**Background**

Parents and nursery schools want a first piano that a child of three and up can sit at and play properly. It should look like furniture and work without batteries or mains. We want to offer a floor-standing toy grand piano, acoustic, with a lid that opens. It goes with a songbook that gives each note a colour. We expect to sell 20,000 a year.

**Goals**

- At least two full octaves, black keys included, starting on a C.
- White keys spaced as on a full-size piano: 164.5 mm to the octave.
- White keys travel 7 to 11 mm at the front. No key needs more than 0.6 N at its front.
- Every note within 10 cents of its pitch. It must go on sounding while its key is held down.
- White key tops 350 to 450 mm above the floor.
- Holds the songbook: 225 x 146 x 4 mm, 90 g.

**Constraints**

- With the lid shut and loose items taken off: at most 600 mm wide, 600 mm deep and 600 mm high.
- At most 10 kg, so that one adult can carry it.
- Takes a child leaning on the top with 250 N.
- Stays upright on a 10 degree slope with the lid open.
- The lid stays where it is let go, dropping 12 mm at most.
- EN 71-1 applies. Along the lid's hinge line, no gap may lie between 5 and 12 mm.
- Used in heated rooms at 30 to 70% humidity, with no retightening.
- Shipped partly knocked down. An adult finishes it from outside with one hand tool.
- We are a wooden toy and small furniture maker with saws, routers, drilling, turning, gluing and a paint line. Regular suppliers cover plastics, castings, pressings, machined and wire parts, springs, textiles, print, packaging and hardware.

**Design reasoning**

## What the brief fixes

The octave of 164.5 mm gives a white key pitch of 23.5 mm. I choose 30 keys, C to F: 18 white keys make a keyboard 423 mm wide, which leaves room for a case within 600 mm.

Three loads shape the structure:

- 250 N on the top, in the middle for strength and at a corner for tipping.
- A child's finger on a key, which must move it with 0.6 N.
- The lid's own weight, about 0.6 kg, which must never fall on a hand.

## What makes the note

| Option | For | Against |
|---|---|---|
| Strings | True piano sound | A 0.5 mm wire, 262 mm long, needs about 116 N for C5. Thirty such strings pull 3.5 kN on a wooden case |
| Loose bars on soft mounts | Easy to tune | The mounts pass little sound on to a soundboard |
| Steel rods clamped at one end | No tension, and the clamp drives the soundboard | Each rod is stressed at its root |

I take the rods, 3 mm thick. A clamped rod could sound its note in its first mode, but F7 would then be only 28 mm long. Struck at a fifth of that, a 17 mm hammer head would hit the clamping bar. In the third mode a plain 262.5 mm rod gives 9.82 x 0.00075 m x 5,120 m/s / 0.2625² = 547 Hz, and a thinner neck at the root lowers it towards C5, 523 Hz. Each semitone divides the length by 1.029, so F7 is 114.6 mm long. The slanting back of a grand follows these lengths.

The rods are driven into a steel bar 16 mm square and 430 mm long. Five M5 screws pull it up against a 4 mm plywood soundboard, with a beech rail on top. Wave washers are meant to keep the joint tight as the wood shrinks; their spring travel has yet to be compared with the shrinkage of the 19 mm rail.

The bar lies 3 degrees askew. Hammers then strike 45 mm from it in the bass and 24 mm in the treble, a sixth to a fifth of the length. With a straight bar the strike would be 34 mm everywhere: an eighth of the longest rod, three tenths of the shortest.

## A key that throws and lets go

The keys rock on a steel comb 104.5 mm behind the white fronts. A swing of 5 degrees gives 104.5 x sin 5° = 9.1 mm of travel. The tail lifts a hammer whose heel sits 11.5 mm behind its shaft and whose head is 57 mm away. The head rises through 26 degrees and stops 3.7 mm short of the rod. It flies the rest and falls back, so a held key does not mute the note.

| Key return | Result |
|---|---|
| Spring under each key | Light, but 30 springs need anchoring and setting, and the force grows with travel |
| Steel weight in each tail | Nothing to set and a steady touch, but 30 x 32 g = 1 kg |

I take the weights. Each sits 54 mm behind the fulcrum and alone asks for 0.32 N x 54 / 104.5 = 0.17 N at a white key's front. With the hammer and the key's own balance I estimate 0.21 N on white keys and 0.37 N on black.

Tails stand at least 13.0 mm apart. They run in 9.4 mm slots, which leaves 3.6 mm webs in the comb. The rear comb curls over to hold the hammer shaft.

## Four points on the floor

| Stance | Result |
|---|---|
| Four corner legs | Support near every corner, but they rock on an uneven floor |
| Two front legs and a rear pedestal | Less apt to rock, but the rear corners overhang |

I take the pedestal, one piece to fit, and give it two bearing points with a 500 mm cross foot that reaches out towards both rear corners. With a 256 mm foot the piano would begin to tip at about 175 N on the fixed top's bass corner and 80 N on the shut lid's bass rear corner.

The pedestal stands close to the back, and the lid's rear edge runs parallel to it. Both rear corners of the lid then lie 42 mm behind the line through the foot's bearing points. Without desk and book the piano weighs about 90 N, and I estimate its centre of gravity 168 mm in front of that line. So it begins to tip at about 90 x 168 / 42 = 360 N. A lid 26 mm longer on the treble side would bring that down to 90 x 168 / 66 = 230 N.

So long a foot rocks as readily as four legs would. It therefore stands on a levelling glide at each end, and the buyer turns one out by hand until all four points bear. The long foot also puts more load on the pedestal's joints, which are to be tested.

The buyer fits legs and pedestal with six M6 countersunk bolts, all turned by one 4 mm hex key. None of them threads into MDF: they end in steel cross dowels or T-nuts.

## A lid that must not drop

A prop stick can be knocked away. A bought friction stay is meant to hold the lid at any height, and its own stop ends the opening at 25.5 degrees. I set its hub to 0.5 N m, against an estimated need of 0.4. The lid hangs on a piano hinge and shuts on the treble rim, 2 mm clear of the bass one. Fully open, the gap along the hinge line is 4.1 mm.

## The top and the songbook

The fixed top is 12 mm poplar plywood, with its face grain running across the 478 mm between the sides. With 250 N in the middle, the moment is 250 x 478 / 4 = 29,900 N mm. Beside the music desk's slot the section is about 127 x 12 mm, so the stress is near 10 MPa, less than half of the roughly 30 MPa that the plywood bears along its face grain. A hand on the 51 mm strip behind the slot strains that strip harder, and this case is still to be worked out. The name board stands 1 mm below and takes a share once the top sags that far. The desk plugs into the slot and leans back 22 degrees. A loose card strip carries the note colours.

## Materials and processes at 20,000 a year

| Pieces | Material | Process | What it asks of the shape |
|---|---|---|---|
| Bottom, sides, top, lid | Poplar plywood 12 | Routed, drilled, edges filled, painted | Stock thickness, inside corners that suit the cutter, rounded edges on all but the bottom |
| Desk, legs, pedestal | MDF 9, 18 | Routed, drilled where needed, painted | Stock thickness, inside corners that suit the cutter, rounded edges on all but the desk |
| Back, name board | Poplar plywood 9 | Sawn, edges filled, painted | Straight, one section |
| Front rail | MDF 15 | Sawn, routed, painted | Straight, one section |
| Blocks, cleats, ledge, rest and support rails, post, plate | Beech | Sawn, drilled where needed | Plain blocks |
| Foot, side supports | Beech | Routed, drilled | Flat outlines |
| Soundboard | Plywood 4 | Routed | One outline, through holes |
| Keys, seven shapes | ABS | Moulded | 1.5 mm walls, 1 degree draft, open below |
| Hammers | Acetal | Moulded | Parting on the middle plane |
| Key frame, key guide, weights | Steel DC01 | Stamped, plated | Even thickness, simple folds |
| Hammer shaft | Stainless 304 | Cut from 3 mm wire | Chamfered ends |
| Rod bar | Steel S235 | Sawn, drilled, tapped, blacked | Screws between the rods |
| Rods | Steel C45 | Cut wire, knurled butt, ground neck and tip | One diameter; length sets the note |
| Felts, colour strip | Felt, card | Die cut | 1 mm corners |

Bought in: stay, hinge, screws, bolts, washers, T-nuts, levelling glides, cross dowels, wooden dowels and songbook.

## From floor to lid

1. Press T-nuts into the bottom; glue on front rail and sides; slide the back down its grooves.
2. Fit supports, rest rail, front felt, key guide and key blocks. Screw down the key frame with its shaft, which the side supports shut in, and glue on the rest felt.
3. Lay in the weighted keys, black ones first, and snap on the hammers.
4. Build bar, rods, soundboard and rail on the bench; screw the unit in.
5. Slide in the name board. The top shuts it in, held by screws through the sides into cleats.
6. Fit lid, hinge and stay.
7. Press T-nuts into the foot and screw in its glides. Pack legs, pedestal and desk loose.

## Check against the brief

| Target | Verdict |
|---|---|
| Two octaves from C | Met: 30 keys |
| Octave 164.5 mm | Met |
| White key travel 7 to 11 mm | Met: 9.1 mm |
| Touch up to 0.6 N | Met by estimate: 0.21 N white, 0.37 N black; to be tested |
| Within 10 cents | To be tested; tips are left 0.5 mm long and ground to pitch |
| Sounds while held | Met by geometry: 3.7 mm gap, about 2 mm under a heavy finger; the hammer's rebound is to be tested |
| Key tops 350 to 450 mm | Met: 405 mm |
| Holds the songbook | Met: the ledge stands out 7 mm, the book is 4 mm thick |
| 600 mm each way | Met: 516 wide, 522 deep, 513 high |
| 10 kg | To be weighed: about 9.5 kg by sum, 9.7 kg with paint. The key weights are 1 kg of it |
| 250 N on the top | The top board's middle holds by the sum above; the strip behind its slot, joints and legs are to be tested. Met by estimate at the corners: it begins to tip at about 360 N on the shut lid's rear corners, the worst ones; to be tested |
| 10 degree slope | Met by estimate, about 22 degrees; to be tested |
| Lid drops 12 mm at most | To be tested |
| Hinge gap | Met: 4.1 mm at most |
| Rest of EN 71-1 | To be tested |
| 30 to 70% humidity | Open: the leg bolts clamp 29 mm of beech, which shrinks by about 0.4 mm or more from 70% to 30%, and nothing takes that up. These bolts, and the others through beech, need springs under flat-seated heads before release; then to be tested |
| One hand tool, from outside | Met |

To stay below 10 kg, bottom, sides, back, name board, top and lid are poplar plywood, about 450 kg/m³, though its edges need filling before paint. MDF, at 750 kg/m³, would add 4.9 x 300 / 750 = 2.0 kg and bring the piano to about 11.4 kg. Paint on 1.4 m², at an estimated 140 g/m², adds 0.2 kg. That makes about 9.7 kg, too near the limit to count as met until a painted piano is weighed.

Besides the bolts through beech, two weak spots remain. The rods' necks, 2.4 mm thick, are where a rod would break. Their fatigue stress under hard blows must be worked out and tested before release; if it is too high, the necks must be thicker, and the rods a little longer to keep their pitch. And the stay must not be set harder: opening the lid takes an estimated 15 N at its edge, and about 27 N would begin to tip the piano. Set to 0.75 N m, the stay would ask for about 21 N. Both forces are to be tested.

The corner loads and the lid's opening hold up the release until they are tested, because the piano could fall on a child. So does the weight, until a painted piano is weighed, and so do the rods' necks and the bolts through beech.

design.py (build123d, millimetres) builds the pieces and their assembly, and ends with product, the parts list, where each made piece names the folder of its shop programs. Its other words: bodies: what moves as one, the first standing still; joins: how the copies of a body hold; joints: a tree, each at 0 in the pose drawn; holds_by: the pair that keeps a setting, or hand, or load; stops: copies that meet at the end of a range; loops: pins that close a linkage; followers: pushed along until they touch; order: each copy with the way it comes from, and how far; show: about six seconds of the product at work; carries: the load of its use; yearly: how many are made in a year; spec: the ratings, loads, sizes and flows of such a product. Part 1 of 2:

FILE: design.py
"""Toy grand piano: 30 keys throw 30 hammers against tuned steel rods."""
from math import acos, asin, atan2, cos, degrees, hypot, radians, sin, tan

from build123d import *


# Case. x runs from bass to treble, y from the front to the back.
BOARD, THIN = 12, 9
EDGE_R, SOFT_EDGE_R, INSIDE_R, BLUNT_R = 3, 4, 3.5, 5
INSIDE = 239  # half the width between the sides
OUTSIDE = INSIDE + BOARD
CASE_Z, CASE_H = 365, 134
FLOOR_Z, RIM_Z = CASE_Z + BOARD, CASE_Z + CASE_H
TREBLE_LENGTH = 340
BASS_LENGTH = 502
CHEEK_H, CHEEK_RISE, CHEEK_Y, CHEEK_R, NOSE_R = 51, 13, 103, 68, 10
GROOVE, REBATE, REBATE_Y, PLAY = 5, 6, 5, 0.2
BACK_Y, BACK_ANGLE = 401, 18.5  # the back's inner face on the centre line
BACK_SLOPE = tan(radians(BACK_ANGLE))
BACK_HALF = 256.5  # half its length
BACK = Pos(0, BACK_Y + THIN / 2 / cos(radians(BACK_ANGLE)), CASE_Z + CASE_H / 2) * Rot(0, 0, -BACK_ANGLE)
RAIL_T, RAIL_H = 15, 26
NAME_Y, NAME_Z = 113, 406
NAME_H = RIM_Z - NAME_Z - 1  # clear of the top
TOP_HALF, TOP_FRONT, TOP_REAR, CORNER_R = 258, 87, 224, 10
SIDE_SCREW_Y, SIDE_SCREW_Z = (150, 186), RIM_Z - 8
CLEAT, CLEAT_LENGTH, CLEAT_SCREWS = 18, 90, (-28, 28)
CLEAT_X, CLEAT_Y = INSIDE - CLEAT / 2, sum(SIDE_SCREW_Y) / 2

# Pilot, clearance and countersink for each screw
PILOT_3, CLEAR_3, SINK_3 = 2.1, 3.2, 6
PILOT_35, CLEAR_35 = 2.5, 3.7
PILOT_4, CLEAR_4, SINK_4 = 2.8, 4.2, 8
CLEAR_M5, CLEAR_M6, SINK_M6 = 5.5, 6.6, 13.4  # the countersink takes an ISO 10642 head
PILOT_DEPTH = 9  # blind, in a board's face

# Lid, hinge and stay
LID_OPEN, LID_FRONT, LID_TREBLE_REAR = 25.5, 226, 350  # the rear edge runs parallel to the back
LID_BASS_REAR = 522
KNUCKLE_R, KNUCKLE_LENGTH, LEAF_T, LEAF_W = 2.5, 15, 1.5, 20
LID_LIFT = 2  # clear of the bass rim, so that the lid shuts on the treble one; the gap along the hinge stays under the 5 of EN 71-1
HINGE_X, HINGE_Z = -OUTSIDE - KNUCKLE_R, RIM_Z + LID_LIFT - KNUCKLE_R
LID_SHUT = -LID_OPEN - degrees(atan2(LID_LIFT, OUTSIDE - EDGE_R - HINGE_X))
HINGE_Y, HINGE_LENGTH, HINGE_HOLES = 355, 240, [(13, v) for v in (-90, -30, 30, 90)]
STAY_TORQUE = 0.5  # N m: 0.4 holds the lid, and 15 N at its edge open it fully
STAY_Y, UPPER_ARM, LOWER_ARM, ARM_W, ARM_T = 256, 113, 126, 9, 4  # arms of near equal length fold inside the case
HUB_D, HUB_T, EYE_D, STAY_PIN, BRACKET_T = 35, 7, 12, 4, 2
FRICTION_D, FRICTION_BORE, FRICTION_T, SPIGOT_D, LUG_AT = 32, 25, 1, 9, 9  # inside the hub
HUB_SEAT, WAVE_T = 5, 0.5
STAY_REACH, STAY_DROP = 465, 12  # upper pivot: along the lid from the hinge, and under it
STAY_FOOT = (225, 470)  # lower pivot (x, z)
LID_BRACKET_HOLES, CASE_BRACKET_HOLES = (-16, -30), (-15, 15)

# Music desk, songbook and colour strip
DESK_LEAN, DESK_Y, DESK_H, DESK_HALF, TENON_HALF, TENON_LENGTH = 22, 173, 118, 100, 80, 20
SLOT_LENGTH, SLOT_W, SLOT_DEPTH, SLOT_LEAN = 180, 9.3, 17, 21  # the desk leans one degree more in its play
LEDGE, LEDGE_IN = (150, 4, 10), 3  # let into the desk
BOOK, BOOK_X = (225, 146, 4), -17
STRIP, STRIP_AT, DIE_CORNER_R = (530, 26, 1), (-15, 202), 1

# Legs, pedestal and foot; outlines as (along, up, corner radius)
LEG_T = 18
LEG_X, LEG_BOLT_Y = 225.5, 51
LEG_BLOCK, LEG_BLOCK_SCREWS = (25, 56, 35), (-16, 16)  # on the leg's inner face
LEG_BLOCK_X = LEG_X - (LEG_T + LEG_BLOCK[0]) / 2
REAR_BOLT_X, REAR_BOLT_Y = 202, 96  # from below through the block, into a T-nut
T_NUT_D, T_NUT_LENGTH, T_NUT_FLANGE = 7.5, 9, (19, 1.3)  # M6
BLIND_DEPTH = 15.5  # in the face of a leg or the pedestal
LEG_FRONT = [(33, CASE_Z, 0), (1, 266, 160), (56, 125, 160), (19, 20, 90), (17, 0, BLUNT_R)]
LEG_REAR = [(63, 0, BLUNT_R), (61, 28, 140), (83, 122, 230), (67, 238, 140), (137, 336, 45), (141, CASE_Z, 0)]
CROSS_D, CROSS_LENGTH, CROSS_IN, BOLT_HOLE_DEPTH = 10, 13, 28, 44
DOWEL_D, DOWEL_LENGTH, DOWEL_HOLE_DEPTH = 8, 30, 20
FOOT_HALF, FOOT_W, FOOT_H, FOOT_END_H, FOOT_LIFT = 250, 46, 24, 20, 6  # long, so that 250 N on a rear corner does not tip the piano
GLIDES = [(-235, 5), (235, 5)]  # from the pedestal's middle, and still under its seat's width
GLIDE_D, GLIDE_H, GLIDE_STEM = 24, FOOT_LIFT - T_NUT_FLANGE[1], 10  # M6, drawn screwed home
PEDESTAL_AT = (12, 383)
PEDESTAL_FIXINGS = (-30, 30)  # two bolts above, two dowels below
PLATE, PLATE_FIXINGS = (200, 60, 15), (-84, 84)  # on top of the pedestal, bolted from below into T-nuts
PEDESTAL_H = CASE_Z - PLATE[2] - FOOT_H
PEDESTAL_EDGE = [(59, 0, 0), (44, 25, 70), (38, 130, 450), (68, PEDESTAL_H, 0)]
PEDESTAL_CROSS = [(u, PEDESTAL_H - CROSS_IN) for u in PEDESTAL_FIXINGS] + [(0, CROSS_IN)]
PIERCING_W, PIERCING_FROM = 14, 56

# Keyboard, with the standard octave of 164.5. A key's origin lies on the fulcrum.
PITCH, KEY_GAP, END_GAP, KEY_WALL, DRAFT = 23.5, 0.9, 1.5, 1.5, 1
KEY_Y, KEY_Z, BLACK_Y = RAIL_T + END_GAP, 405, 55
BLACK_W, BLACK_TOP_W, BLACK_H, BLACK_NOSE = 11.5, 8.5, 11, 3
BLOCK_W, BLOCK_LENGTH = 26.5, 103
FULCRUM_Y, FULCRUM_Z, KEY_DEPTH, KEY_SWING = 121, 392, 18, 5
TAIL_W, TAIL_FROM, TAIL_END, NOTCH_FLARE = 9, -6, 82, 10
BLACK_FOOT, BLACK_FOOT_LENGTH = 3.4, 9
KEY_TOP = KEY_Z - FULCRUM_Z
KEY_UNDER = KEY_TOP - KEY_DEPTH
SHIFT = 2.5  # a group's outer black keys stand off their gaps
NECKS = {  # where black keys stand, from the left and right edges of a white key
    "Key CF": (None, -SHIFT), "Key D": (-SHIFT, SHIFT), "Key EB": (SHIFT, None),
    "Key G": (-SHIFT, 0), "Key A": (0, SHIFT), "Top key": (None, None)}
OCTAVE = [  # note, key, and its middle in white keys
    ("C", "Key CF", 0.5), ("Db", "Black key", 1 - SHIFT / PITCH), ("D", "Key D", 1.5),
    ("Eb", "Black key", 2 + SHIFT / PITCH), ("E", "Key EB", 2.5), ("F", "Key CF", 3.5),
    ("Gb", "Black key", 4 - SHIFT / PITCH), ("G", "Key G", 4.5), ("Ab", "Black key", 5),
    ("A", "Key A", 5.5), ("Bb", "Black key", 6 + SHIFT / PITCH), ("B", "Key EB", 6.5)]
NOTES, WHITES = range(30), 18

# Action
FRAME_T, FRAME_BEND_R, FRAME_HALF, FRAME_SCREWS = 1.5, 1.5, 220, (-190, -65, 65, 190)
GUIDE_Y, GUIDE_FLOOR_Z, TEETH_Z, SLOT_PLAY, CURL = 170, 385, 400, 0.4, 270
FRAME_SCREW_Y = (FULCRUM_Y + GUIDE_Y) / 2
FINGER_Y, FINGER_Z, FINGER_R, FINGER_PLAY, WEB_Z = 69, 394, 1, 0.2, 381  # the front guide
GUIDE_T, GUIDE_W, GUIDE_HALF, GUIDE_SCREW_Y = 1, 16, 211, 79
SHAFT_D, SHAFT_BORE, SHAFT_Z, SHAFT_LENGTH, SHAFT_CHAMFER = 3, 3.2, 416, 441, 0.5
SHAFT_Y = GUIDE_Y + FRAME_T + SHAFT_BORE / 2
HAMMER_LENGTH, HAMMER_DROOP, HAMMER_T, SHANK_W, SHANK_BOW = 57, 21, 3, 5, (30, -6.5)
BOSS_D, MOUTH = 5.6, 2.6  # the open hub snaps onto the shaft with about 30 N
HEEL_AT, HEEL_R, HEAD_D, HEAD_W, HEAD_RIM = 11.5, 3, 17, 9, 3.5
WEIGHT, WEIGHT_R = (5, 52, 16), 2.5
WEIGHT_AT = (TAIL_END - KEY_WALL - 0.5 - WEIGHT[1] / 2, KEY_TOP - KEY_WALL - WEIGHT[2] / 2)
HEAD_AT = (HAMMER_LENGTH * cos(radians(HAMMER_DROOP)), -HAMMER_LENGTH * sin(radians(HAMMER_DROOP)))
FELT_LENGTH, FRONT_FELT, REST_FELT = 422, (51, 1), (12, 3)  # the thin front felt leaves the hammer 2 mm under a heavy finger
REST_Y, REST_H = 195, FULCRUM_Z + KEY_UNDER - REST_FELT[1] - FLOOR_Z

# Sound unit
ROD_D, LONGEST_ROD, SEMITONE = 3, 262.5, 1.029  # the third mode sounds C5 to F7
TUNING_STOCK = 0.5  # on each tip, which is ground to pitch with the butt in a test clamp
NECK_D, NECK_FROM, NECK_LENGTH = 2.4, 1, 20  # long, to spread the strain of a hard blow
ROD_BORE, BUTT_D, BUTT_LEAD = 3.1, 3.2, 0.5  # a rod passes through the bar tip first, and its knurled butt is driven flush
BAR, BAR_LENGTH, BAR_Y, ROD_Z, SOUND_TILT = 16, 430, 189, 440.5, 8  # the unit slopes down to the back
BAR_SKEW = 3  # so that each hammer strikes at a sixth to a fifth of its rod's length, where the note sounds best
SOUND_T, SOUND_FRONT, SOUND_GAP = 4, 164, 2.5  # the rear gap is too small for a finger
BAR_WASHER_T = 1.2  # under a wave washer, which keeps the bar tight as the wood shrinks
BEAM = 19  # the support rail's section
SUPPORT_T, BASS_SUPPORT, TREBLE_SUPPORT, SUPPORT_SCREW_IN = 18, 297, 142, 45
SUPPORT_X = INSIDE - SUPPORT_T / 2
BASS_BOARD_SCREWS, TREBLE_BOARD_SCREWS = (320, 442), (286,)
POST_AT = (-15, 391)  # under the soundboard's rear edge, behind the rods
SOUND = Pos(0, BAR_Y, ROD_Z) * Rot(-SOUND_TILT, 0, 0) * Pos(0, -BAR_Y, BAR / 2)  # the soundboard's underside
SHAFT_UNDER_ROD = -(SOUND.inverse() * Pos(0, SHAFT_Y, SHAFT_Z)).position.Z - BAR / 2
STRIKE = HAMMER_DROOP - SOUND_TILT + degrees(asin((SHAFT_UNDER_ROD - (ROD_D + HEAD_D) / 2) / HAMMER_LENGTH))

UP = (Align.CENTER, Align.CENTER, Align.MIN)


def neck(key):
    """Left and right edge of a white key between the black keys, from its middle."""
    left, right = NECKS[key]
    half, room = (PITCH - KEY_GAP) / 2, BLACK_W / 2 + KEY_GAP
    return -half if left is None else left + room - PITCH / 2, half if right is None else right - room + PITCH / 2


def tail_offset(key):
    return sum(neck(key)) / 2 if key in NECKS else 0


def back_y(x):
    return BACK_Y - x * BACK_SLOPE


def bar_y(x):
    return BAR_Y + x * tan(radians(BAR_SKEW))


def along_bar(x):
    return x / cos(radians(BAR_SKEW))


def soundboard_z(y):
    """The height of the soundboard's underside."""
    seat = (SOUND * Pos(0, BAR_Y)).position
    return seat.Z - (y - seat.Y) * tan(radians(SOUND_TILT))


def free_length(n):
    return round(LONGEST_ROD / SEMITONE**n, 1)


NOTE = [f"{OCTAVE[n % 12][0]}{5 + n // 12}" for n in NOTES]
KEY = [OCTAVE[n % 12][1] for n in NOTES[:-1]] + ["Top key"]
KEY_X = [(n // 12 * 7 + OCTAVE[n % 12][2] - WHITES / 2) * PITCH for n in NOTES]
NOTE_X = [x + tail_offset(key) for x, key in zip(KEY_X, KEY)]
BAR_SCREWS = [(NOTE_X[n] + NOTE_X[n + 1]) / 2 for n in NOTES[::7]]
RAIL_SCREWS = [(x, bar_y(x)) for x in (-SUPPORT_X, SUPPORT_X)]
POST_H = soundboard_z(POST_AT[1]) - FLOOR_Z
POST_SCREW = tuple((SOUND.inverse() * Pos(*POST_AT, FLOOR_Z + POST_H)).position)[:2]
BOARD_SCREWS = [(-SUPPORT_X, y) for y in BASS_BOARD_SCREWS] + [(SUPPORT_X, y) for y in TREBLE_BOARD_SCREWS] + [POST_SCREW]
ACTION_SCREWS = [(x, y) for y in (FRAME_SCREW_Y, GUIDE_SCREW_Y) for x in FRAME_SCREWS]
SUPPORT_SCREWS = [(side * SUPPORT_X, SOUND_FRONT + y) for side, length in ((-1, BASS_SUPPORT), (1, TREBLE_SUPPORT))
                  for y in (SUPPORT_SCREW_IN, length - SUPPORT_SCREW_IN)]
PEDESTAL = Pos(*PEDESTAL_AT) * Rot(0, 0, -BACK_ANGLE)
LEG_BOLTS = [(-LEG_X, LEG_BOLT_Y), (LEG_X, LEG_BOLT_Y)]
REAR_BOLTS = [(-REAR_BOLT_X, REAR_BOLT_Y), (REAR_BOLT_X, REAR_BOLT_Y)]
PLATE_BOLTS = [tuple((PEDESTAL * Pos(u, 0)).position)[:2] for u in PLATE_FIXINGS]
LEG_PILOTS = [(REAR_BOLT_Y + v, CASE_Z - LEG_BLOCK[2] / 2) for v in LEG_BLOCK_SCREWS]
TOP_PILOTS = [(side * CLEAT_X, CLEAT_Y + y) for side in (-1, 1) for y in CLEAT_SCREWS]
LID_HINGE_PILOTS = [(HINGE_X + u, HINGE_Y + v) for u, v in HINGE_HOLES]
LID_STAY_PILOTS = [(HINGE_X + STAY_REACH + u, STAY_Y) for u in LID_BRACKET_HOLES]
SIDE_SCREWS = [(y, SIDE_SCREW_Z) for y in SIDE_SCREW_Y]
BASS_PILOTS = [(HINGE_Y + v, HINGE_Z - u) for u, v in HINGE_HOLES]
TREBLE_PILOTS = [(STAY_Y + v, STAY_FOOT[1]) for v in CASE_BRACKET_HOLES]


def stay_pose(opening):
    """The stay's upper pivot and elbow (x, z), and the directions of both arms from the elbow."""
    pivot = (Pos(HINGE_X, HINGE_Z) * Rot(0, 0, opening) * Pos(STAY_REACH, KNUCKLE_R - STAY_DROP)).position
    dx, dz = pivot.X - STAY_FOOT[0], pivot.Y - STAY_FOOT[1]
    span = hypot(dx, dz)
    lower = atan2(dz, dx) + acos((LOWER_ARM**2 + span**2 - UPPER_ARM**2) / (2 * LOWER_ARM * span))
    x, z = STAY_FOOT[0] + LOWER_ARM * cos(lower), STAY_FOOT[1] + LOWER_ARM * sin(lower)
    return (pivot.X, pivot.Y), (x, z), degrees(atan2(pivot.Y - z, pivot.X - x)), degrees(lower) - 180


STAY_HEAD, ELBOW, UPPER_ANGLE, LOWER_ANGLE = stay_pose(LID_OPEN)
UPPER_SHUT, LOWER_SHUT = stay_pose(LID_OPEN + LID_SHUT)[2:]


def outline(corners):
    """A face from (x, y, corner radius) corners."""
    with BuildSketch() as sketch:
        Polygon(*[c[:2] for c in corners], align=None)
        for x, y, radius in corners:
            if radius:
                fillet(sketch.vertices().sort_by_distance((x, y, 0))[0], radius)
    face = sketch.face()
    return face if face.normal_at().Z > 0 else -face


def rounded_board(face, thickness, radius=EDGE_R, seat=False):
    """A routed board with both faces rounded over. A seat, its end at the highest y, stays square."""
    with BuildPart() as board:
        extrude(face, thickness)
        rims = board.edges().group_by(Axis.Z)[0] + board.edges().group_by(Axis.Z)[-1]
        fillet(rims - rims.group_by(Axis.Y)[-1] if seat else rims, radius)
    return board.part


def mirrored(corners):
    return [(-x, y, radius) for x, y, radius in reversed(corners)]


# Case

def side_outline(length):
    return outline([(0, CASE_Z, BLUNT_R), (length, CASE_Z, BLUNT_R), (length, RIM_Z, BLUNT_R), (CHEEK_Y, RIM_Z, 0),
                    (CHEEK_Y, CASE_Z + CHEEK_H + CHEEK_RISE, CHEEK_R), (0, CASE_Z + CHEEK_H, NOSE_R)])


def side_grooves(side):
    """Rebate for the bottom and groove for the name board: (y0, y1, z0, z1, depth)."""
    return [(REBATE_Y, back_y(side * INSIDE) + 6, CASE_Z - 5, FLOOR_Z, REBATE),
            (NAME_Y - PLAY, NAME_Y + THIN + PLAY, NAME_Z - 4, RIM_Z + 10, GROOVE)]


def back_groove(side):
    """The floor of the back's groove, which slants into the side as the back does."""
    in_side = (Pos(INSIDE if side > 0 else -OUTSIDE, 0) * Plane.YZ.location).inverse()
    with BuildSketch(Plane(in_side * BACK * Pos(side * (BACK_HALF + PLAY), 0) * Rot(0, -side * 90, 0))) as floor:
        SlotOverall(CASE_H + 30, THIN + 2 * PLAY)
    return floor.sketch.face()


def make_side(side, length, pilots):
    """Its face z = 0 looks toward the bass."""
    with BuildPart() as board:
        add(rounded_board(side_outline(length), BOARD))
        for y0, y1, z0, z1, depth in side_grooves(side):
            with BuildSketch(Plane.XY.offset(BOARD if side < 0 else 0)):
                with Locations((y0, z0)):
                    RectangleRounded(y1 - y0, z1 - z0, INSIDE_R, align=Align.MIN)
            extrude(amount=side * depth, mode=Mode.SUBTRACT)
        extrude(back_groove(side), BOARD, mode=Mode.SUBTRACT)
        with Locations(SIDE_SCREWS):
            Hole(CLEAR_35 / 2)
        with Locations(pilots):
            Hole(PILOT_3 / 2, PILOT_DEPTH)
    return board.part


def make_bass_side():
    return make_side(-1, BASS_LENGTH, BASS_PILOTS)


def make_treble_side():
    return make_side(1, TREBLE_LENGTH, TREBLE_PILOTS)


def bottom_outline():
    half, front = INSIDE + REBATE, RAIL_T - REBATE
    return outline([(-half, front, 0), (half, front, 0), (half, back_y(half), 0), (-half, back_y(-half), 0)])


def make_bottom():
    with BuildPart() as board:
        extrude(bottom_outline(), BOARD)
        with Locations(LEG_BOLTS):
            Hole(CLEAR_M6 / 2)
        with Locations(REAR_BOLTS + PLATE_BOLTS):
            Hole(T_NUT_D / 2)
        with Locations([(x, y, BOARD) for x, y in ACTION_SCREWS]):
            Hole(PILOT_3 / 2, PILOT_DEPTH)
        with Locations(Pos(*POST_AT) * Rot(180, 0, 0)):
            CounterSinkHole(CLEAR_3 / 2, SINK_3 / 2, counter_sink_angle=90)
        with Locations([Pos(x, y) * Rot(180, 0, 0) for x, y in SUPPORT_SCREWS]):
            CounterSinkHole(CLEAR_4 / 2, SINK_4 / 2, counter_sink_angle=90)
    return board.part


def make_back():
    with BuildPart() as board:
        Box(2 * BACK_HALF, THIN, CASE_H)
    return board.part


def make_front_rail():
    """Lies with its front face on z = 0."""
    with BuildPart() as rail:
        Box(2 * INSIDE, RAIL_H, RAIL_T, align=(Align.CENTER, Align.MAX, Align.MIN))
        fillet(rail.edges().filter_by(Axis.X).group_by(Axis.Z)[0], EDGE_R)
        with Locations((0, 0, RAIL_T)):  # rebate for the bottom
            Box(2 * INSIDE, BOARD, REBATE, align=(Align.CENTER, Align.MAX, Align.MAX), mode=Mode.SUBTRACT)
    return rail.part


def make_name_board():
    with BuildPart() as board:
        Box(2 * (INSIDE + GROOVE - 0.5), THIN, NAME_H)
    return board.part

def make_key_block():
    with BuildPart() as block:
        Box(BLOCK_W, BLOCK_LENGTH, NAME_Z - FLOOR_Z)
        with Locations((0, LEG_BOLT_Y - KEY_Y - BLOCK_LENGTH / 2, (NAME_Z - FLOOR_Z) / 2)):
            CounterSinkHole(CLEAR_M6 / 2, SINK_M6 / 2, counter_sink_angle=90)
    return block.part


def top_outline():
    return outline([(-TOP_HALF, TOP_FRONT, CORNER_R), (TOP_HALF, TOP_FRONT, CORNER_R),
                    (TOP_HALF, TOP_REAR, BLUNT_R), (-TOP_HALF, TOP_REAR, BLUNT_R)])


def desk_slot():
    """The lower end of the slot, which leans as the desk does and holds its tenon both ways."""
    with BuildSketch(Plane(Pos(0, DESK_Y, BOARD) * Rot(-SLOT_LEAN, 0, 0) * Pos(0, -SLOT_W / 2, -SLOT_DEPTH))) as slot:
        SlotOverall(SLOT_LENGTH, SLOT_W)
    return slot.sketch.face()


def make_top():
    with BuildPart() as board:
        add(rounded_board(top_outline(), BOARD, SOFT_EDGE_R))
        extrude(desk_slot(), 2 * BOARD, mode=Mode.SUBTRACT)
        with Locations(TOP_PILOTS):
            Hole(PILOT_3 / 2, PILOT_DEPTH)
    return board.part


def make_cleat():
    with BuildPart() as cleat:
        Box(CLEAT, CLEAT_LENGTH, CLEAT)
        with Locations([Pos(0, y, -CLEAT / 2) * Rot(180, 0, 0) for y in CLEAT_SCREWS]):
            CounterSinkHole(CLEAR_3 / 2, SINK_3 / 2, counter_sink_angle=90)
        with Locations([Pos(0, y - CLEAT_Y, SIDE_SCREW_Z - RIM_Z + CLEAT / 2) * Rot(0, 90, 0) for y in SIDE_SCREW_Y]):
            Hole(PILOT_35 / 2)
    return cleat.part

def lid_outline():
    return outline([(-TOP_HALF, LID_FRONT, BLUNT_R), (TOP_HALF, LID_FRONT, CORNER_R),
                    (TOP_HALF, LID_TREBLE_REAR, CORNER_R), (-TOP_HALF, LID_BASS_REAR, CORNER_R)])


def make_lid():
    with BuildPart() as board:
        add(rounded_board(lid_outline(), BOARD))
        with Locations(LID_HINGE_PILOTS + LID_STAY_PILOTS):
            Hole(PILOT_3 / 2, PILOT_DEPTH)
    return board.part


def desk_outline():
    """Tenon, shoulders, a lobe at each side and an arched crest."""
    right = [(TENON_HALF, -TENON_LENGTH, BLUNT_R), (TENON_HALF, 0, INSIDE_R), (DESK_HALF, 0, BLUNT_R),
             (DESK_HALF, 48, 20), (DESK_HALF - 22, 62, 20), (DESK_HALF - 30, 100, 30)]
    return outline(right + [(0, DESK_H, 150)] + mirrored(right))


def ledge_groove():
    """(x0, x1, y0, y1)"""
    half = LEDGE[0] / 2 + 3
    return -half, half, -PLAY / 2, LEDGE[1] + PLAY / 2


def make_desk():
    """Lies on its back. Its tenon fits the top's slot, and its shoulders stand on the top."""
    x0, x1, y0, y1 = ledge_groove()
    with BuildPart() as board:
        extrude(desk_outline(), THIN)
        with BuildSketch(Plane.XY.offset(THIN)):
            with Locations((x0, y0)):
                RectangleRounded(x1 - x0, y1 - y0, LEDGE[1] / 2, align=Align.MIN)
        extrude(amount=-LEDGE_IN, mode=Mode.SUBTRACT)
    return board.part


def make_ledge():
    with BuildPart() as strip:
        Box(*LEDGE)
    return strip.part


def die_cut(length, width, thickness):
    with BuildPart() as pad:
        with BuildSketch():
            RectangleRounded(length, width, DIE_CORNER_R)
        extrude(amount=thickness)
    return pad.part


def make_colour_strip():
    return die_cut(*STRIP)


def make_songbook():
    """Two covers and a spine round the pages."""
    width, height, thickness = BOOK
    with BuildPart() as book:
        with BuildSketch():
            RectangleRounded(width, height, 4)
        extrude(amount=thickness)
        with BuildSketch(Plane.XY.offset(1)):
            with Locations((5, 0)):
                Rectangle(width, height + 2)
            RectangleRounded(width - 3, height - 3, 3, mode=Mode.SUBTRACT)
        extrude(amount=thickness - 2, mode=Mode.SUBTRACT)
    return book.part


# Legs

def leg_outline():
    return outline(LEG_FRONT + LEG_REAR)


def make_leg(side):
    """Its face z = 0 looks toward the bass."""
    with BuildPart() as leg:
        add(rounded_board(leg_outline(), LEG_T, SOFT_EDGE_R, seat=True))
        with Locations((LEG_BOLT_Y, CASE_Z - CROSS_IN)):
            Hole(CROSS_D / 2)
        with Locations(Pos(LEG_BOLT_Y, CASE_Z, LEG_T / 2) * Rot(-90, 0, 0)):
            Hole(CLEAR_M6 / 2, BOLT_HOLE_DEPTH)
        with Locations([(y, z, LEG_T if side < 0 else 0) for y, z in LEG_PILOTS]):
            Hole(PILOT_4 / 2, BLIND_DEPTH)
    return leg.part


def make_bass_leg():
    return make_leg(-1)


def make_treble_leg():
    return make_leg(1)


def leg_block_holes():
    """(place, diameter, countersink) of the bolt's hole and the screws'."""
    return ([(Pos(REAR_BOLT_X - LEG_BLOCK_X, 0, -LEG_BLOCK[2] / 2) * Rot(180, 0, 0), CLEAR_M6, SINK_M6)]
            + [(Pos(-LEG_BLOCK[0] / 2, v) * Rot(0, -90, 0), CLEAR_4, SINK_4) for v in LEG_BLOCK_SCREWS])


def sunk_block(size, holes):
    with BuildPart() as block:
        Box(*size)
        for place, diameter, countersink in holes:
            with Locations(place):
                CounterSinkHole(diameter / 2, countersink / 2, counter_sink_angle=90)
    return block.part


def make_leg_block():
    """Glued and screwed to the leg, it widens the seat against a push from the side."""
    return sunk_block(LEG_BLOCK, leg_block_holes())


def plate_holes():
    """Bolts go down into the pedestal, and up into the case."""
    return [(Rot(turn, 0, 0) * Pos(u, 0, PLATE[2] / 2), CLEAR_M6, SINK_M6) for turn, row in ((0, PEDESTAL_FIXINGS), (180, PLATE_FIXINGS)) for u in row]


def make_pedestal_plate():
    return sunk_block(PLATE, plate_holes())


def pedestal_outline():
    return outline(PEDESTAL_EDGE + mirrored(PEDESTAL_EDGE))


def piercing():
    with BuildSketch() as slot:
        with Locations((0, PEDESTAL_H / 2)):
            SlotOverall(PEDESTAL_H - 2 * PIERCING_FROM, PIERCING_W, rotation=90)
    return slot.face()


def pedestal_end_holes():
    """(place, diameter, depth) of each hole in the upper and the lower end."""
    upper, lower = Pos(0, PEDESTAL_H, LEG_T / 2) * Rot(-90, 0, 0), Pos(0, 0, LEG_T / 2) * Rot(90, 0, 0)
    return ([(upper * Pos(u, 0), CLEAR_M6, BOLT_HOLE_DEPTH) for u in PEDESTAL_FIXINGS] + [(lower, CLEAR_M6, BOLT_HOLE_DEPTH)]
            + [(lower * Pos(u, 0), DOWEL_D, DOWEL_HOLE_DEPTH) for u in PEDESTAL_FIXINGS])


def make_pedestal():
    with BuildPart() as board:
        add(rounded_board(pedestal_outline(), LEG_T, SOFT_EDGE_R, seat=True))
        extrude(piercing(), LEG_T, mode=Mode.SUBTRACT)
        with Locations([(u, z, LEG_T) for u, z in PEDESTAL_CROSS]):
            Hole(CROSS_D / 2, BLIND_DEPTH)
        for place, diameter, depth in pedestal_end_holes():
            with Locations(place):
                Hole(diameter / 2, depth)
    return board.part


def foot_outline():
    right = [(FOOT_HALF, FOOT_LIFT, 0), (FOOT_HALF, FOOT_END_H, BLUNT_R), (180, FOOT_H, 250)]
    return outline(right + mirrored(right))


def make_foot():
    """Lies on its side."""
    with BuildPart() as foot:
        add(rounded_board(foot_outline(), FOOT_W))
        with Locations(Pos(0, FOOT_LIFT, FOOT_W / 2) * Rot(90, 0, 0)):
            CounterSinkHole(CLEAR_M6 / 2, SINK_M6 / 2, counter_sink_angle=90)
        with Locations([Pos(x, FOOT_H, FOOT_W / 2) * Rot(-90, 0, 0) for x in PEDESTAL_FIXINGS]):
            Hole(DOWEL_D / 2, BOARD)
        with Locations([Pos(u, FOOT_LIFT, FOOT_W / 2 - v) * Rot(90, 0, 0) for u, v in GLIDES]):
            Hole(T_NUT_D / 2, T_NUT_LENGTH + 1)
    return foot.part


# Keys and action

def key_plan(key):
    """Head, neck and tail from above, as (rear y, left x, right x); each runs back from the key's front."""
    tail = (TAIL_END, tail_offset(key) - TAIL_W / 2, tail_offset(key) + TAIL_W / 2)
    if key == "Black key":
        return [(TAIL_FROM, -BLACK_W / 2, BLACK_W / 2), tail]
    half = (PITCH - KEY_GAP) / 2
    return [(BLACK_Y - END_GAP - FULCRUM_Y, -half, half), (TAIL_FROM, *neck(key)), tail]


def key_underside(key):
    """(y, z) along the lower edge: a black key's foot, which lands flat on the felt, then the notch for the fulcrum."""
    front, flare = BLACK_Y - FULCRUM_Y, -KEY_UNDER * tan(radians(NOTCH_FLARE))
    toe, heel = KEY_UNDER - BLACK_FOOT, front + BLACK_FOOT_LENGTH
    foot = [(front, toe), (heel, toe - BLACK_FOOT_LENGTH * tan(radians(KEY_SWING))), (heel + 3, KEY_UNDER)] if key == "Black key" else []
    return foot + [(-0.15 - flare, KEY_UNDER), (-0.15, 0), (FRAME_T + 0.15, 0), (FRAME_T + 0.15 + flare, KEY_UNDER)]


def key_low(key):
    return min(z for _, z in key_underside(key))


def under_key(key, half=30, reach=125, depth=30):
    """All that lies under the key's lower edge."""
    edge = key_underside(key)
    with BuildPart() as under:
        with BuildSketch(Plane.YZ):
            Polygon((-reach, -depth), (reach, -depth), (reach, KEY_UNDER), *reversed(edge), (-reach, edge[0][1]), align=None)
        extrude(amount=half, both=True)
    return under.part


def key_body(key, inset=0):
    """The drafted outside of a key or, inset by its wall, the hollow in it."""
    black = key == "Black key"
    front, low = (BLACK_Y if black else KEY_Y) - FULCRUM_Y + inset, key_low(key)
    with BuildPart() as body:
        for rear, left, right in key_plan(key):
            with BuildSketch(Plane.XY.offset(low)):
                with Locations((left + inset, front)):
                    Rectangle(right - left - 2 * inset, rear - inset - front, align=Align.MIN)
            extrude(amount=KEY_TOP - inset - low, taper=DRAFT)
        if black:
            lean, rear = (KEY_TOP - inset - low) * tan(radians(DRAFT)), NAME_Y - END_GAP - FULCRUM_Y - inset
            for z, width, y0, y1 in ((KEY_TOP, BLACK_W - 2 * lean, front + lean, rear), (KEY_TOP + BLACK_H, BLACK_TOP_W, front + BLACK_NOSE, rear - 1)):
                with BuildSketch(Plane.XY.offset(z - inset)):
                    with Locations((0, (y0 + y1) / 2)):
                        Rectangle(width - 2 * inset, y1 - y0)
            loft()
        fillet(body.edges().group_by(Axis.Z)[-1], 1 if black else 0.3 if inset else 0.7)
    return body.part


def make_key(key):
    with BuildPart() as moulding:
        add(key_body(key))
        add(key_body(key, KEY_WALL), mode=Mode.SUBTRACT)
        add(under_key(key), mode=Mode.SUBTRACT)
    return moulding.part


def make_weight():
    """A steel blank, glued into a key's hollow tail. With the hammer it returns the key, and gives a touch of 0.21 N."""
    with BuildPart() as weight:
        Box(*WEIGHT)
        fillet(weight.edges().filter_by(Axis.X), WEIGHT_R)
    return weight.part


def make_hammer():
    """Lies flat, with its origin on the shaft. The heel rests on the key's tail, and the head strikes with 2.5 g.

    The key lifts the head to 3.7 mm under its rod; it flies the rest of the way, and falls back.
    """
    heel = Vector(HEEL_AT, KEY_Z + HEEL_R - SHAFT_Z)
    with BuildPart() as hammer:
        with BuildSketch():
            with BuildLine():
                shank = ThreePointArc((0, 0), SHANK_BOW, HEAD_AT)
            SlotArc(shank, SHANK_W)
            SlotCenterPoint(heel * 2 / 3, heel, 2 * HEEL_R)
            with Locations(HEAD_AT):
                Circle(HEAD_D / 2 - 1)
        extrude(amount=HAMMER_T / 2, both=True)
        for at, diameter, bore, width in (((0, 0), BOSS_D, 0, TAIL_W), (HEAD_AT, HEAD_D, HEAD_D - 2 * HEAD_RIM, HEAD_W)):
            for way in (1, -1):
                with Locations(Pos(at) * Rot(90 - way * 90, 0, 0)):
                    lean = width / 2 * tan(radians(DRAFT))
                    Cone(diameter / 2, diameter / 2 - lean, width / 2, align=UP)
                    if bore:
                        with Locations((0, 0, HAMMER_T / 2)):
                            Cone(bore / 2, bore / 2 + lean, width / 2, align=UP, mode=Mode.SUBTRACT)
        with BuildSketch():
            Circle(SHAFT_BORE / 2)
            mouth = [(0, MOUTH / 2, 0), (-MOUTH / 2, MOUTH / 2, 0), (-BOSS_D / 2 - 0.5, 0.8 * MOUTH, 0)]
            add(outline(mouth + [(x, -y, radius) for x, y, radius in reversed(mouth)]))
        extrude(amount=TAIL_W, both=True, mode=Mode.SUBTRACT)
    return hammer.part


def finger_width(key):
    """What the hollow of a pressed key leaves for its guide."""
    left, right = neck(key) if key in NECKS else (-BLACK_W / 2, BLACK_W / 2)
    inside = FINGER_Z - FINGER_R + (FULCRUM_Y - FINGER_Y) * sin(radians(KEY_SWING)) - FULCRUM_Z - key_low(key)
    return round(right - left - 2 * (KEY_WALL + inside * tan(radians(DRAFT))) - FINGER_PLAY, 2)


def make_key_guide():
    """An angle with a finger that stands in the hollow of each key, and keeps its front clear of its neighbours."""
    t, rear = GUIDE_T, FINGER_Y + GUIDE_W
    with BuildPart() as guide:
        with BuildSketch(Plane.YZ):
            add(outline([(FINGER_Y, WEB_Z, 0), (FINGER_Y, FLOOR_Z, 2 * t), (rear, FLOOR_Z, 0), (rear, FLOOR_Z + t, 0),
                         (FINGER_Y + t, FLOOR_Z + t, t), (FINGER_Y + t, WEB_Z, 0)]))
        extrude(amount=GUIDE_HALF, both=True)
        with BuildSketch(Plane.XZ.offset(-FINGER_Y)):
            for x, key in zip(NOTE_X, KEY):
                with Locations((x, FINGER_Z)):
                    RectangleRounded(finger_width(key), FINGER_Z - WEB_Z + 1.5 * FINGER_R, FINGER_R, align=(Align.CENTER, Align.MAX))
        extrude(amount=-t)
        with Locations([(x, GUIDE_SCREW_Y, FLOOR_Z) for x in FRAME_SCREWS]):
            Hole(CLEAR_35 / 2)
    return guide.part


def make_key_frame():
    """A channel: the front comb is the keys' fulcrum; the rear one guides them, and curls round the hammer shaft."""
    t, r = FRAME_T, FRAME_BEND_R
    with BuildPart() as frame:
        with BuildSketch(Plane.YZ):
            add(outline([(FULCRUM_Y, TEETH_Z, 0), (FULCRUM_Y, FLOOR_Z, r + t), (GUIDE_Y + t, FLOOR_Z, r + t), (GUIDE_Y + t, SHAFT_Z, 0),
                         (GUIDE_Y, SHAFT_Z, 0), (GUIDE_Y, FLOOR_Z + t, r), (FULCRUM_Y + t, FLOOR_Z + t, r), (FULCRUM_Y + t, TEETH_Z, 0)]))
        extrude(amount=FRAME_HALF, both=True)
        with BuildSketch(Plane.XY.offset(SHAFT_Z)):
            with Locations((0, GUIDE_Y + t / 2)):
                Rectangle(2 * FRAME_HALF, t)
        revolve(axis=Axis((0, SHAFT_Y, SHAFT_Z), (-1, 0, 0)), revolution_arc=CURL)
        for y, z in ((FULCRUM_Y, FULCRUM_Z), (GUIDE_Y, GUIDE_FLOOR_Z)):
            with Locations([(x, y, z) for x in NOTE_X]):
                Box(TAIL_W + SLOT_PLAY, 16, 40, align=UP, mode=Mode.SUBTRACT)
        with Locations([(x, FRAME_SCREW_Y, FLOOR_Z) for x in FRAME_SCREWS]):
            Hole(CLEAR_35 / 2)
    return frame.part


def make_hammer_shaft():
    """Threaded through the frame's curls on the bench; the two supports then shut it in."""
    with BuildPart() as shaft:
        Cylinder(SHAFT_D / 2, SHAFT_LENGTH, rotation=(0, 90, 0))
        chamfer(shaft.edges().filter_by(GeomType.CIRCLE), SHAFT_CHAMFER)
    return shaft.part


def make_rest_rail():
    with BuildPart() as rail:
        Box(FELT_LENGTH, REST_FELT[0], REST_H)
    return rail.part


def make_rest_felt():
    return die_cut(FELT_LENGTH, *REST_FELT)


def make_front_felt():
    return die_cut(FELT_LENGTH, *FRONT_FELT)


# Sound unit

def rod_neck():
    """The ground profile, as (r, z)."""
    with BuildLine() as profile:
        ThreePointArc((ROD_D / 2, NECK_FROM), (NECK_D / 2, NECK_FROM + NECK_LENGTH / 2), (ROD_D / 2, NECK_FROM + NECK_LENGTH))
    return profile.edge()


def make_rod(n):
    """Along z, with z = 0 at the face of the bar."""
    with BuildPart() as rod:
        with BuildSketch(Plane.XZ):
            with BuildLine():
                add(rod_neck())
                Polyline((ROD_D / 2, NECK_FROM + NECK_LENGTH), (ROD_D / 2, free_length(n)), (0, free_length(n)), (0, -BAR),
                         (BUTT_D / 2, -BAR), (BUTT_D / 2, -BUTT_LEAD), (ROD_D / 2, 0), (ROD_D / 2, NECK_FROM))
            make_face()
        revolve(axis=Axis.Z)
    return rod.part


def make_rod_bar():
    with BuildPart() as bar:
        Box(BAR_LENGTH, BAR, BAR)
        with Locations([Pos(along_bar(x), 0) * Rot(0, 0, -BAR_SKEW) * Rot(90, 0, 0) for x in NOTE_X]):
            Hole(ROD_BORE / 2, BAR)
        with Locations([(along_bar(x), 0) for x in BAR_SCREWS]):
            Hole(5 / 2)  # M5
    return bar.part


def soundboard_outline():
    half = INSIDE - 0.5
    return outline([(-half, SOUND_FRONT, 0), (half, SOUND_FRONT, 0), (half, back_y(half) - SOUND_GAP, 0), (-half, back_y(-half) - SOUND_GAP, 0)])


def make_soundboard():
    with BuildPart() as board:
        extrude(soundboard_outline(), SOUND_T)
        with Locations([(x, bar_y(x)) for x in BAR_SCREWS]):
            Hole(CLEAR_M5 / 2)
        with Locations(RAIL_SCREWS):
            Hole(CLEAR_4 / 2)
        with Locations([(x, y, SOUND_T) for x, y in BOARD_SCREWS]):
            CounterSinkHole(CLEAR_3 / 2, SINK_3 / 2, counter_sink_angle=90)
    return board.part


def make_support_rail():
    with BuildPart() as rail:
        Box(2 * INSIDE - 2, BEAM, BEAM)
        with Locations([(along_bar(x), 0) for x in BAR_SCREWS]):
            Hole(CLEAR_M5 / 2)
        with Locations([(along_bar(x), 0, BEAM / 2) for x, _ in RAIL_SCREWS]):
            CounterSinkHole(CLEAR_4 / 2, SINK_4 / 2, counter_sink_angle=90)
    return rail.part


def support_outline(length):
    front, rear = [(y, soundboard_z(y), 0) for y in (SOUND_FRONT, SOUND_FRONT + length)]
    return outline([(front[0], FLOOR_Z, 0), (rear[0], FLOOR_Z, 0), rear, front])

def support_pilots(side, length, board_screws):
    """(place, diameter, depth) of each pilot in a support's upper and lower edge."""
    flat = Pos(0, 0, SUPPORT_T / 2) * Plane.YZ.location.inverse()
    return ([(flat * SOUND * Pos(0, bar_y(side * SUPPORT_X)), PILOT_4, 20)] + [(flat * SOUND * Pos(0, y), PILOT_3, 23) for y in board_screws]
            + [(flat * Pos(0, SOUND_FRONT + y, FLOOR_Z) * Rot(180, 0, 0), PILOT_4, 29) for y in (SUPPORT_SCREW_IN, length - SUPPORT_SCREW_IN)])


def make_support(side, length, board_screws):
    with BuildPart() as support:
        extrude(support_outline(length), SUPPORT_T)
        for place, diameter, depth in support_pilots(side, length, board_screws):
            with Locations(place):
                Hole(diameter / 2, depth)
    return support.part


def make_bass_support():
    return make_support(-1, BASS_SUPPORT, BASS_BOARD_SCREWS)


def make_treble_support():
    return make_support(1, TREBLE_SUPPORT, TREBLE_BOARD_SCREWS)


def post_pilots():
    return [(Pos(0, 0, POST_H) * Rot(-SOUND_TILT, 0, 0), PILOT_3, 23), (Rot(180, 0, 0), PILOT_3, 15)]


def make_rear_support():
    with BuildPart() as post:
        Box(SUPPORT_T, SUPPORT_T, 2 * POST_H, align=UP)
        split(bisect_by=Plane(post_pilots()[0][0]), keep=Keep.BOTTOM)
        for place, diameter, depth in post_pilots():
            with Locations(place):
                Hole(diameter / 2, depth)
    return post.part


# Bought parts

def make_countersunk(d, length, head, point):
    with BuildPart() as screw:
        with BuildSketch(Plane.XZ):
            tip = 0.4 * d if point < 1 else 0.1
            Polygon((0, 0), (0, -length), (tip, -length), (d / 2, point - length), (d / 2, (d - head) / 2), (head / 2, 0), align=None)
        revolve(axis=Axis.Z)
        with BuildSketch():
            if point < 1:
                RegularPolygon(d / 3, 6, major_radius=False)
            else:
                Rectangle(0.9 * d, 0.2 * d)
                Rectangle(0.2 * d, 0.9 * d)
        extrude(amount=-0.4 * d, mode=Mode.SUBTRACT)
    return screw.part


def make_pan_head(d, length, head, height, point, socket=0):
    with BuildPart() as screw:
        with BuildSketch(Plane.XZ):
            tip = 0.38 * d if point < 1 else 0.1 * d
            add(outline([(0, height, 0), (0, -length, 0), (tip, -length, 0), (d / 2, point - length, 0), (d / 2, 0, 0), (head / 2, 0, 0), (head / 2, height, 0.55 * height)]))
        revolve(axis=Axis.Z)
        with BuildSketch(Plane.XY.offset(height)):
            if socket:
                RegularPolygon(socket / 2, 6, major_radius=False)
            else:
                Rectangle(0.9 * d, 0.2 * d)
                Rectangle(0.2 * d, 0.9 * d)
        extrude(amount=-0.6 * height, mode=Mode.SUBTRACT)
    return screw.part


def make_dowel():
    with BuildPart() as pin:
        Cylinder(DOWEL_D / 2 - 0.05, DOWEL_LENGTH, align=UP)
        chamfer(pin.edges().filter_by(GeomType.CIRCLE), 1)
    return pin.part

def make_cross_dowel():
    """Its M6 thread runs along y; slotted at both ends."""
    with BuildPart() as dowel:
        Cylinder(CROSS_D / 2 - 0.1, CROSS_LENGTH)
        with Locations(Rot(90, 0, 0)):
            Hole(3)
        with Locations((0, 0, CROSS_LENGTH / 2), (0, 0, -CROSS_LENGTH / 2)):
            Box(1.2, CROSS_D, 3, mode=Mode.SUBTRACT)
    return dowel.part


def make_t_nut():  # without the four prongs that bite into the board
    """Its flange bears on z = 0."""
    with BuildPart() as nut:
        Cylinder(T_NUT_FLANGE[0] / 2, T_NUT_FLANGE[1], align=UP)
        Cylinder(T_NUT_D / 2, T_NUT_LENGTH, align=(Align.CENTER, Align.CENTER, Align.MAX))
        Hole(6 / 2)  # M6
    return nut.part


def make_glide():
    """Stands on z = 0, with its M6 stem upward."""
    with BuildPart() as glide:
        Cylinder(GLIDE_D / 2, GLIDE_H, align=UP)
        fillet(glide.edges().sort_by(Axis.Z)[0], 1)
        Cylinder(6 / 2, GLIDE_H + GLIDE_STEM, align=UP)
    return glide.part


def make_leaf(pinned):
    """A leaf of the piano hinge, along x from the pin (y), bearing on z = KNUCKLE_R, with every second knuckle."""
    along = (90, 0, 0)
    with BuildPart() as leaf:
        with Locations((0, 0, KNUCKLE_R)):
            Box(LEAF_W, HINGE_LENGTH, LEAF_T, align=(Align.MIN, Align.CENTER, Align.MAX))
        Cylinder(KNUCKLE_R, HINGE_LENGTH, rotation=along)
        with Locations((0, KNUCKLE_LENGTH / (2 if pinned else -2))), GridLocations(0, 2 * KNUCKLE_LENGTH, 1, HINGE_LENGTH // KNUCKLE_LENGTH // 2):
            Cylinder(KNUCKLE_R + 0.3, KNUCKLE_LENGTH + 0.2, rotation=along, mode=Mode.SUBTRACT)
        Cylinder(1.2 if pinned else 1.25, HINGE_LENGTH, rotation=along, mode=Mode.ADD if pinned else Mode.SUBTRACT)
        with Locations([Pos(u, v, KNUCKLE_R - LEAF_T) * Rot(180, 0, 0) for u, v in HINGE_HOLES]):
            CounterSinkHole(CLEAR_3 / 2, SINK_3 / 2, counter_sink_angle=90)
    return leaf.part


def make_stay_arm(upper):
    """Half of the hub, and an arm along x. A lug in the upper half ends the travel in an arc of the lower one."""
    length, way = (UPPER_ARM, 1) if upper else (LOWER_ARM, -1)
    spine = [(0, 0), (length - 16, 3.5 if upper else 0), (length, 0)]
    inner = Plane.XY.offset(way * FRICTION_T / 2)
    with BuildPart() as arm:
        with BuildSketch(inner):
            Circle(HUB_D / 2)
        extrude(amount=way * HUB_T)
        fillet(arm.edges().sort_by(Axis.Z)[-1 if upper else 0], 3)
        with BuildSketch(inner):
            Polygon(*[(x, y - ARM_W / 2) for x, y in spine], *[(x, y + ARM_W / 2) for x, y in reversed(spine)], align=None)
            with Locations(spine[-1]):
                Circle(EYE_D / 2)
                Circle(STAY_PIN / 2 + 0.05, mode=Mode.SUBTRACT)
        extrude(amount=way * ARM_T)
        if upper:
            with Locations((0, 0, HUB_SEAT)):
                Cylinder(7.5, HUB_T, align=UP, mode=Mode.SUBTRACT)
            Hole(SPIGOT_D / 2 + 0.05)
            with Locations((LUG_AT, 0)):
                Cylinder(1.5, 6)
        else:
            Cylinder(SPIGOT_D / 2, 2 * HUB_SEAT - 2)
            Hole(6 / 2)  # M6
            folded = UPPER_SHUT - LOWER_SHUT - 10
            with BuildSketch():
                with BuildLine():
                    run = CenterArc((0, 0), LUG_AT, folded, UPPER_ANGLE - LOWER_ANGLE - folded)
                SlotArc(run, 3.04)
            extrude(amount=-3.5, mode=Mode.SUBTRACT)
    return arm.part


def make_washer(outer, bore, thickness):
    with BuildPart() as washer:
        Cylinder(outer / 2, thickness, align=UP)
        Hole(bore / 2)
    return washer.part


def make_stay_bracket(height, span, holes, way):
    """A plate at z = height above the pivot, with a lug, and a headed pin along y for the arm on that side."""
    with BuildPart() as bracket:
        with BuildSketch(Plane.XY.offset(height)):
            with Locations(((span[0] + span[1]) / 2, (span[2] + span[3]) / 2)):
                RectangleRounded(span[1] - span[0], span[3] - span[2], 4)
        extrude(amount=-BRACKET_T)
        with BuildSketch(Plane.XZ.offset(way * (0.1 - FRICTION_T / 2))):
            Circle(EYE_D / 2)
            Rectangle(EYE_D, height, align=(Align.CENTER, Align.MIN))
        extrude(amount=way * BRACKET_T)
        for y, diameter, length in ((ARM_T / 2, STAY_PIN, ARM_T + 0.2), (ARM_T + 0.6, 7, 1)):
            with Locations((0, way * (y + FRICTION_T / 2), 0)):
                Cylinder(diameter / 2, length, rotation=(90, 0, 0))
        with Locations([Pos(x, y, height - BRACKET_T) * Rot(180, 0, 0) for x, y in holes]):
            CounterSinkHole(CLEAR_3 / 2, SINK_3 / 2, BRACKET_T, counter_sink_angle=90)
    return bracket.part


if __name__ == "__main__":
    flip, on_edge, across = Rot(180, 0, 0), Plane.XZ.location, Plane.YZ.location
    hinge = Pos(HINGE_X, 0, HINGE_Z)
    lid = hinge * Rot(0, -LID_OPEN, 0) * hinge.inverse() * Pos(0, 0, RIM_Z + LID_LIFT)
    desk = Pos(0, DESK_Y, RIM_Z + BOARD) * Rot(90 - DESK_LEAN, 0, 0)
    elbow = Pos(ELBOW[0], STAY_Y, ELBOW[1]) * on_edge
    bar = SOUND * Pos(0, BAR_Y) * Rot(0, 0, BAR_SKEW)
    leg_blocks = [Pos(side * LEG_BLOCK_X, REAR_BOLT_Y, CASE_Z - LEG_BLOCK[2] / 2) * Rot(0, 0, 90 - side * 90) for side in (-1, 1)]
    on_rail = [SOUND * Pos(x, bar_y(x), SOUND_T + BEAM) for x in BAR_SCREWS]
    keys = {key: [Pos(x, FULCRUM_Y, FULCRUM_Z) * shape for x, k in zip(KEY_X, KEY) if k == key] for key in set(KEY) for shape in [make_key(key)]}
    rods = [SOUND * Pos(x, bar_y(x) + BAR / 2, -BAR / 2) * Rot(-90, 0, 0) * make_rod(n) for n, x in zip(NOTES, NOTE_X)]
    block, cleat, hammer, cross_dowel = make_key_block(), make_cleat(), make_hammer(), make_cross_dowel()
    weight, dowel, leg_block, t_nut, glide = make_weight(), make_dowel(), make_leg_block(), make_t_nut(), make_glide()
    leg_bolt, short_bolt, plate_bolt = (make_countersunk(6, length, SINK_M6, 0.6) for length in (80, 50, 30))
    short_screw, board_screw, long_screw = make_countersunk(3, 10, SINK_3, 3.6), make_countersunk(3, 25, SINK_3, 3.6), make_countersunk(4, 40, SINK_4, 4.8)
    frame_screw, side_screw, bar_screw = make_pan_head(2.9, 9.5, 5.5, 2.4, 2.3), make_pan_head(3.5, 25, 6.6, 2.9, 2.8), make_pan_head(5, 35, 9.5, 3.7, 0.6)

    assembly = Compound(children=[
        Pos(0, 0, CASE_Z) * make_bottom(),  # Bottom-1
        Pos(-OUTSIDE, 0) * across * make_bass_side(),  # Bass side-1
        Pos(INSIDE, 0) * across * make_treble_side(),  # Treble side-1
        BACK * make_back(),  # Back-1
        Pos(0, 0, CASE_Z) * Rot(-90, 0, 0) * make_front_rail(),  # Front rail-1
        Pos(0, NAME_Y + THIN / 2, NAME_Z + NAME_H / 2) * make_name_board(),  # Name board-1
        *[Pos(x, KEY_Y + BLOCK_LENGTH / 2, (FLOOR_Z + NAME_Z) / 2) * block for x, _ in LEG_BOLTS],  # Key block
        Pos(0, 0, RIM_Z) * make_top(),  # Top-1
        *[Pos(x, CLEAT_Y, RIM_Z - CLEAT / 2) * cleat for x in (-CLEAT_X, CLEAT_X)],  # Cleat
        *[Pos(x, y, RIM_Z - CLEAT) * flip * board_screw for x, y in TOP_PILOTS],  # Cleat screw
        *[Pos(side * OUTSIDE, y, z) * Rot(0, side * 90, 0) * side_screw for side in (-1, 1) for y, z in SIDE_SCREWS],  # Side screw
        desk * make_desk(),  # Desk-1
        desk * Pos(0, LEDGE[1] / 2, THIN - LEDGE_IN + LEDGE[2] / 2) * make_ledge(),  # Ledge-1
        desk * Pos(BOOK_X, LEDGE[1] + BOOK[1] / 2, THIN) * make_songbook(),  # Songbook-1
        Pos(*STRIP_AT, RIM_Z + BOARD) * make_colour_strip(),  # Colour strip-1
        lid * make_lid(),  # Lid-1
        Pos(HINGE_X, HINGE_Y, HINGE_Z) * Rot(0, 90, 0) * make_leaf(True),  # Hinge case leaf-1
        lid * Pos(HINGE_X, HINGE_Y, -KNUCKLE_R) * make_leaf(False),  # Hinge lid leaf-1
        elbow * Rot(0, 0, UPPER_ANGLE) * make_stay_arm(True),  # Stay upper arm-1
        elbow * Rot(0, 0, LOWER_ANGLE) * make_stay_arm(False),  # Stay lower arm-1
        elbow * Pos(0, 0, -FRICTION_T / 2) * make_washer(FRICTION_D, FRICTION_BORE, FRICTION_T),  # Stay friction ring-1
        elbow * Pos(0, 0, HUB_SEAT) * make_washer(12, 6.4, WAVE_T),  # Stay wave washer-1
        elbow * Pos(0, 0, HUB_SEAT + WAVE_T) * make_pan_head(6, 12, 10.5, 3.3, 0.6, socket=4),  # Stay hub screw with thread lock-1
        lid * Pos(HINGE_X + STAY_REACH, STAY_Y, -STAY_DROP) * make_stay_bracket(STAY_DROP, (-37, 10, -7, 7), [(u, 0) for u in LID_BRACKET_HOLES], -1),  # Stay lid bracket-1
        Pos(STAY_FOOT[0], STAY_Y, STAY_FOOT[1]) * Rot(0, 90, 0) * make_stay_bracket(INSIDE - STAY_FOOT[0], (-8, 8, -22, 22), [(0, v) for v in CASE_BRACKET_HOLES], 1),  # Stay case bracket-1
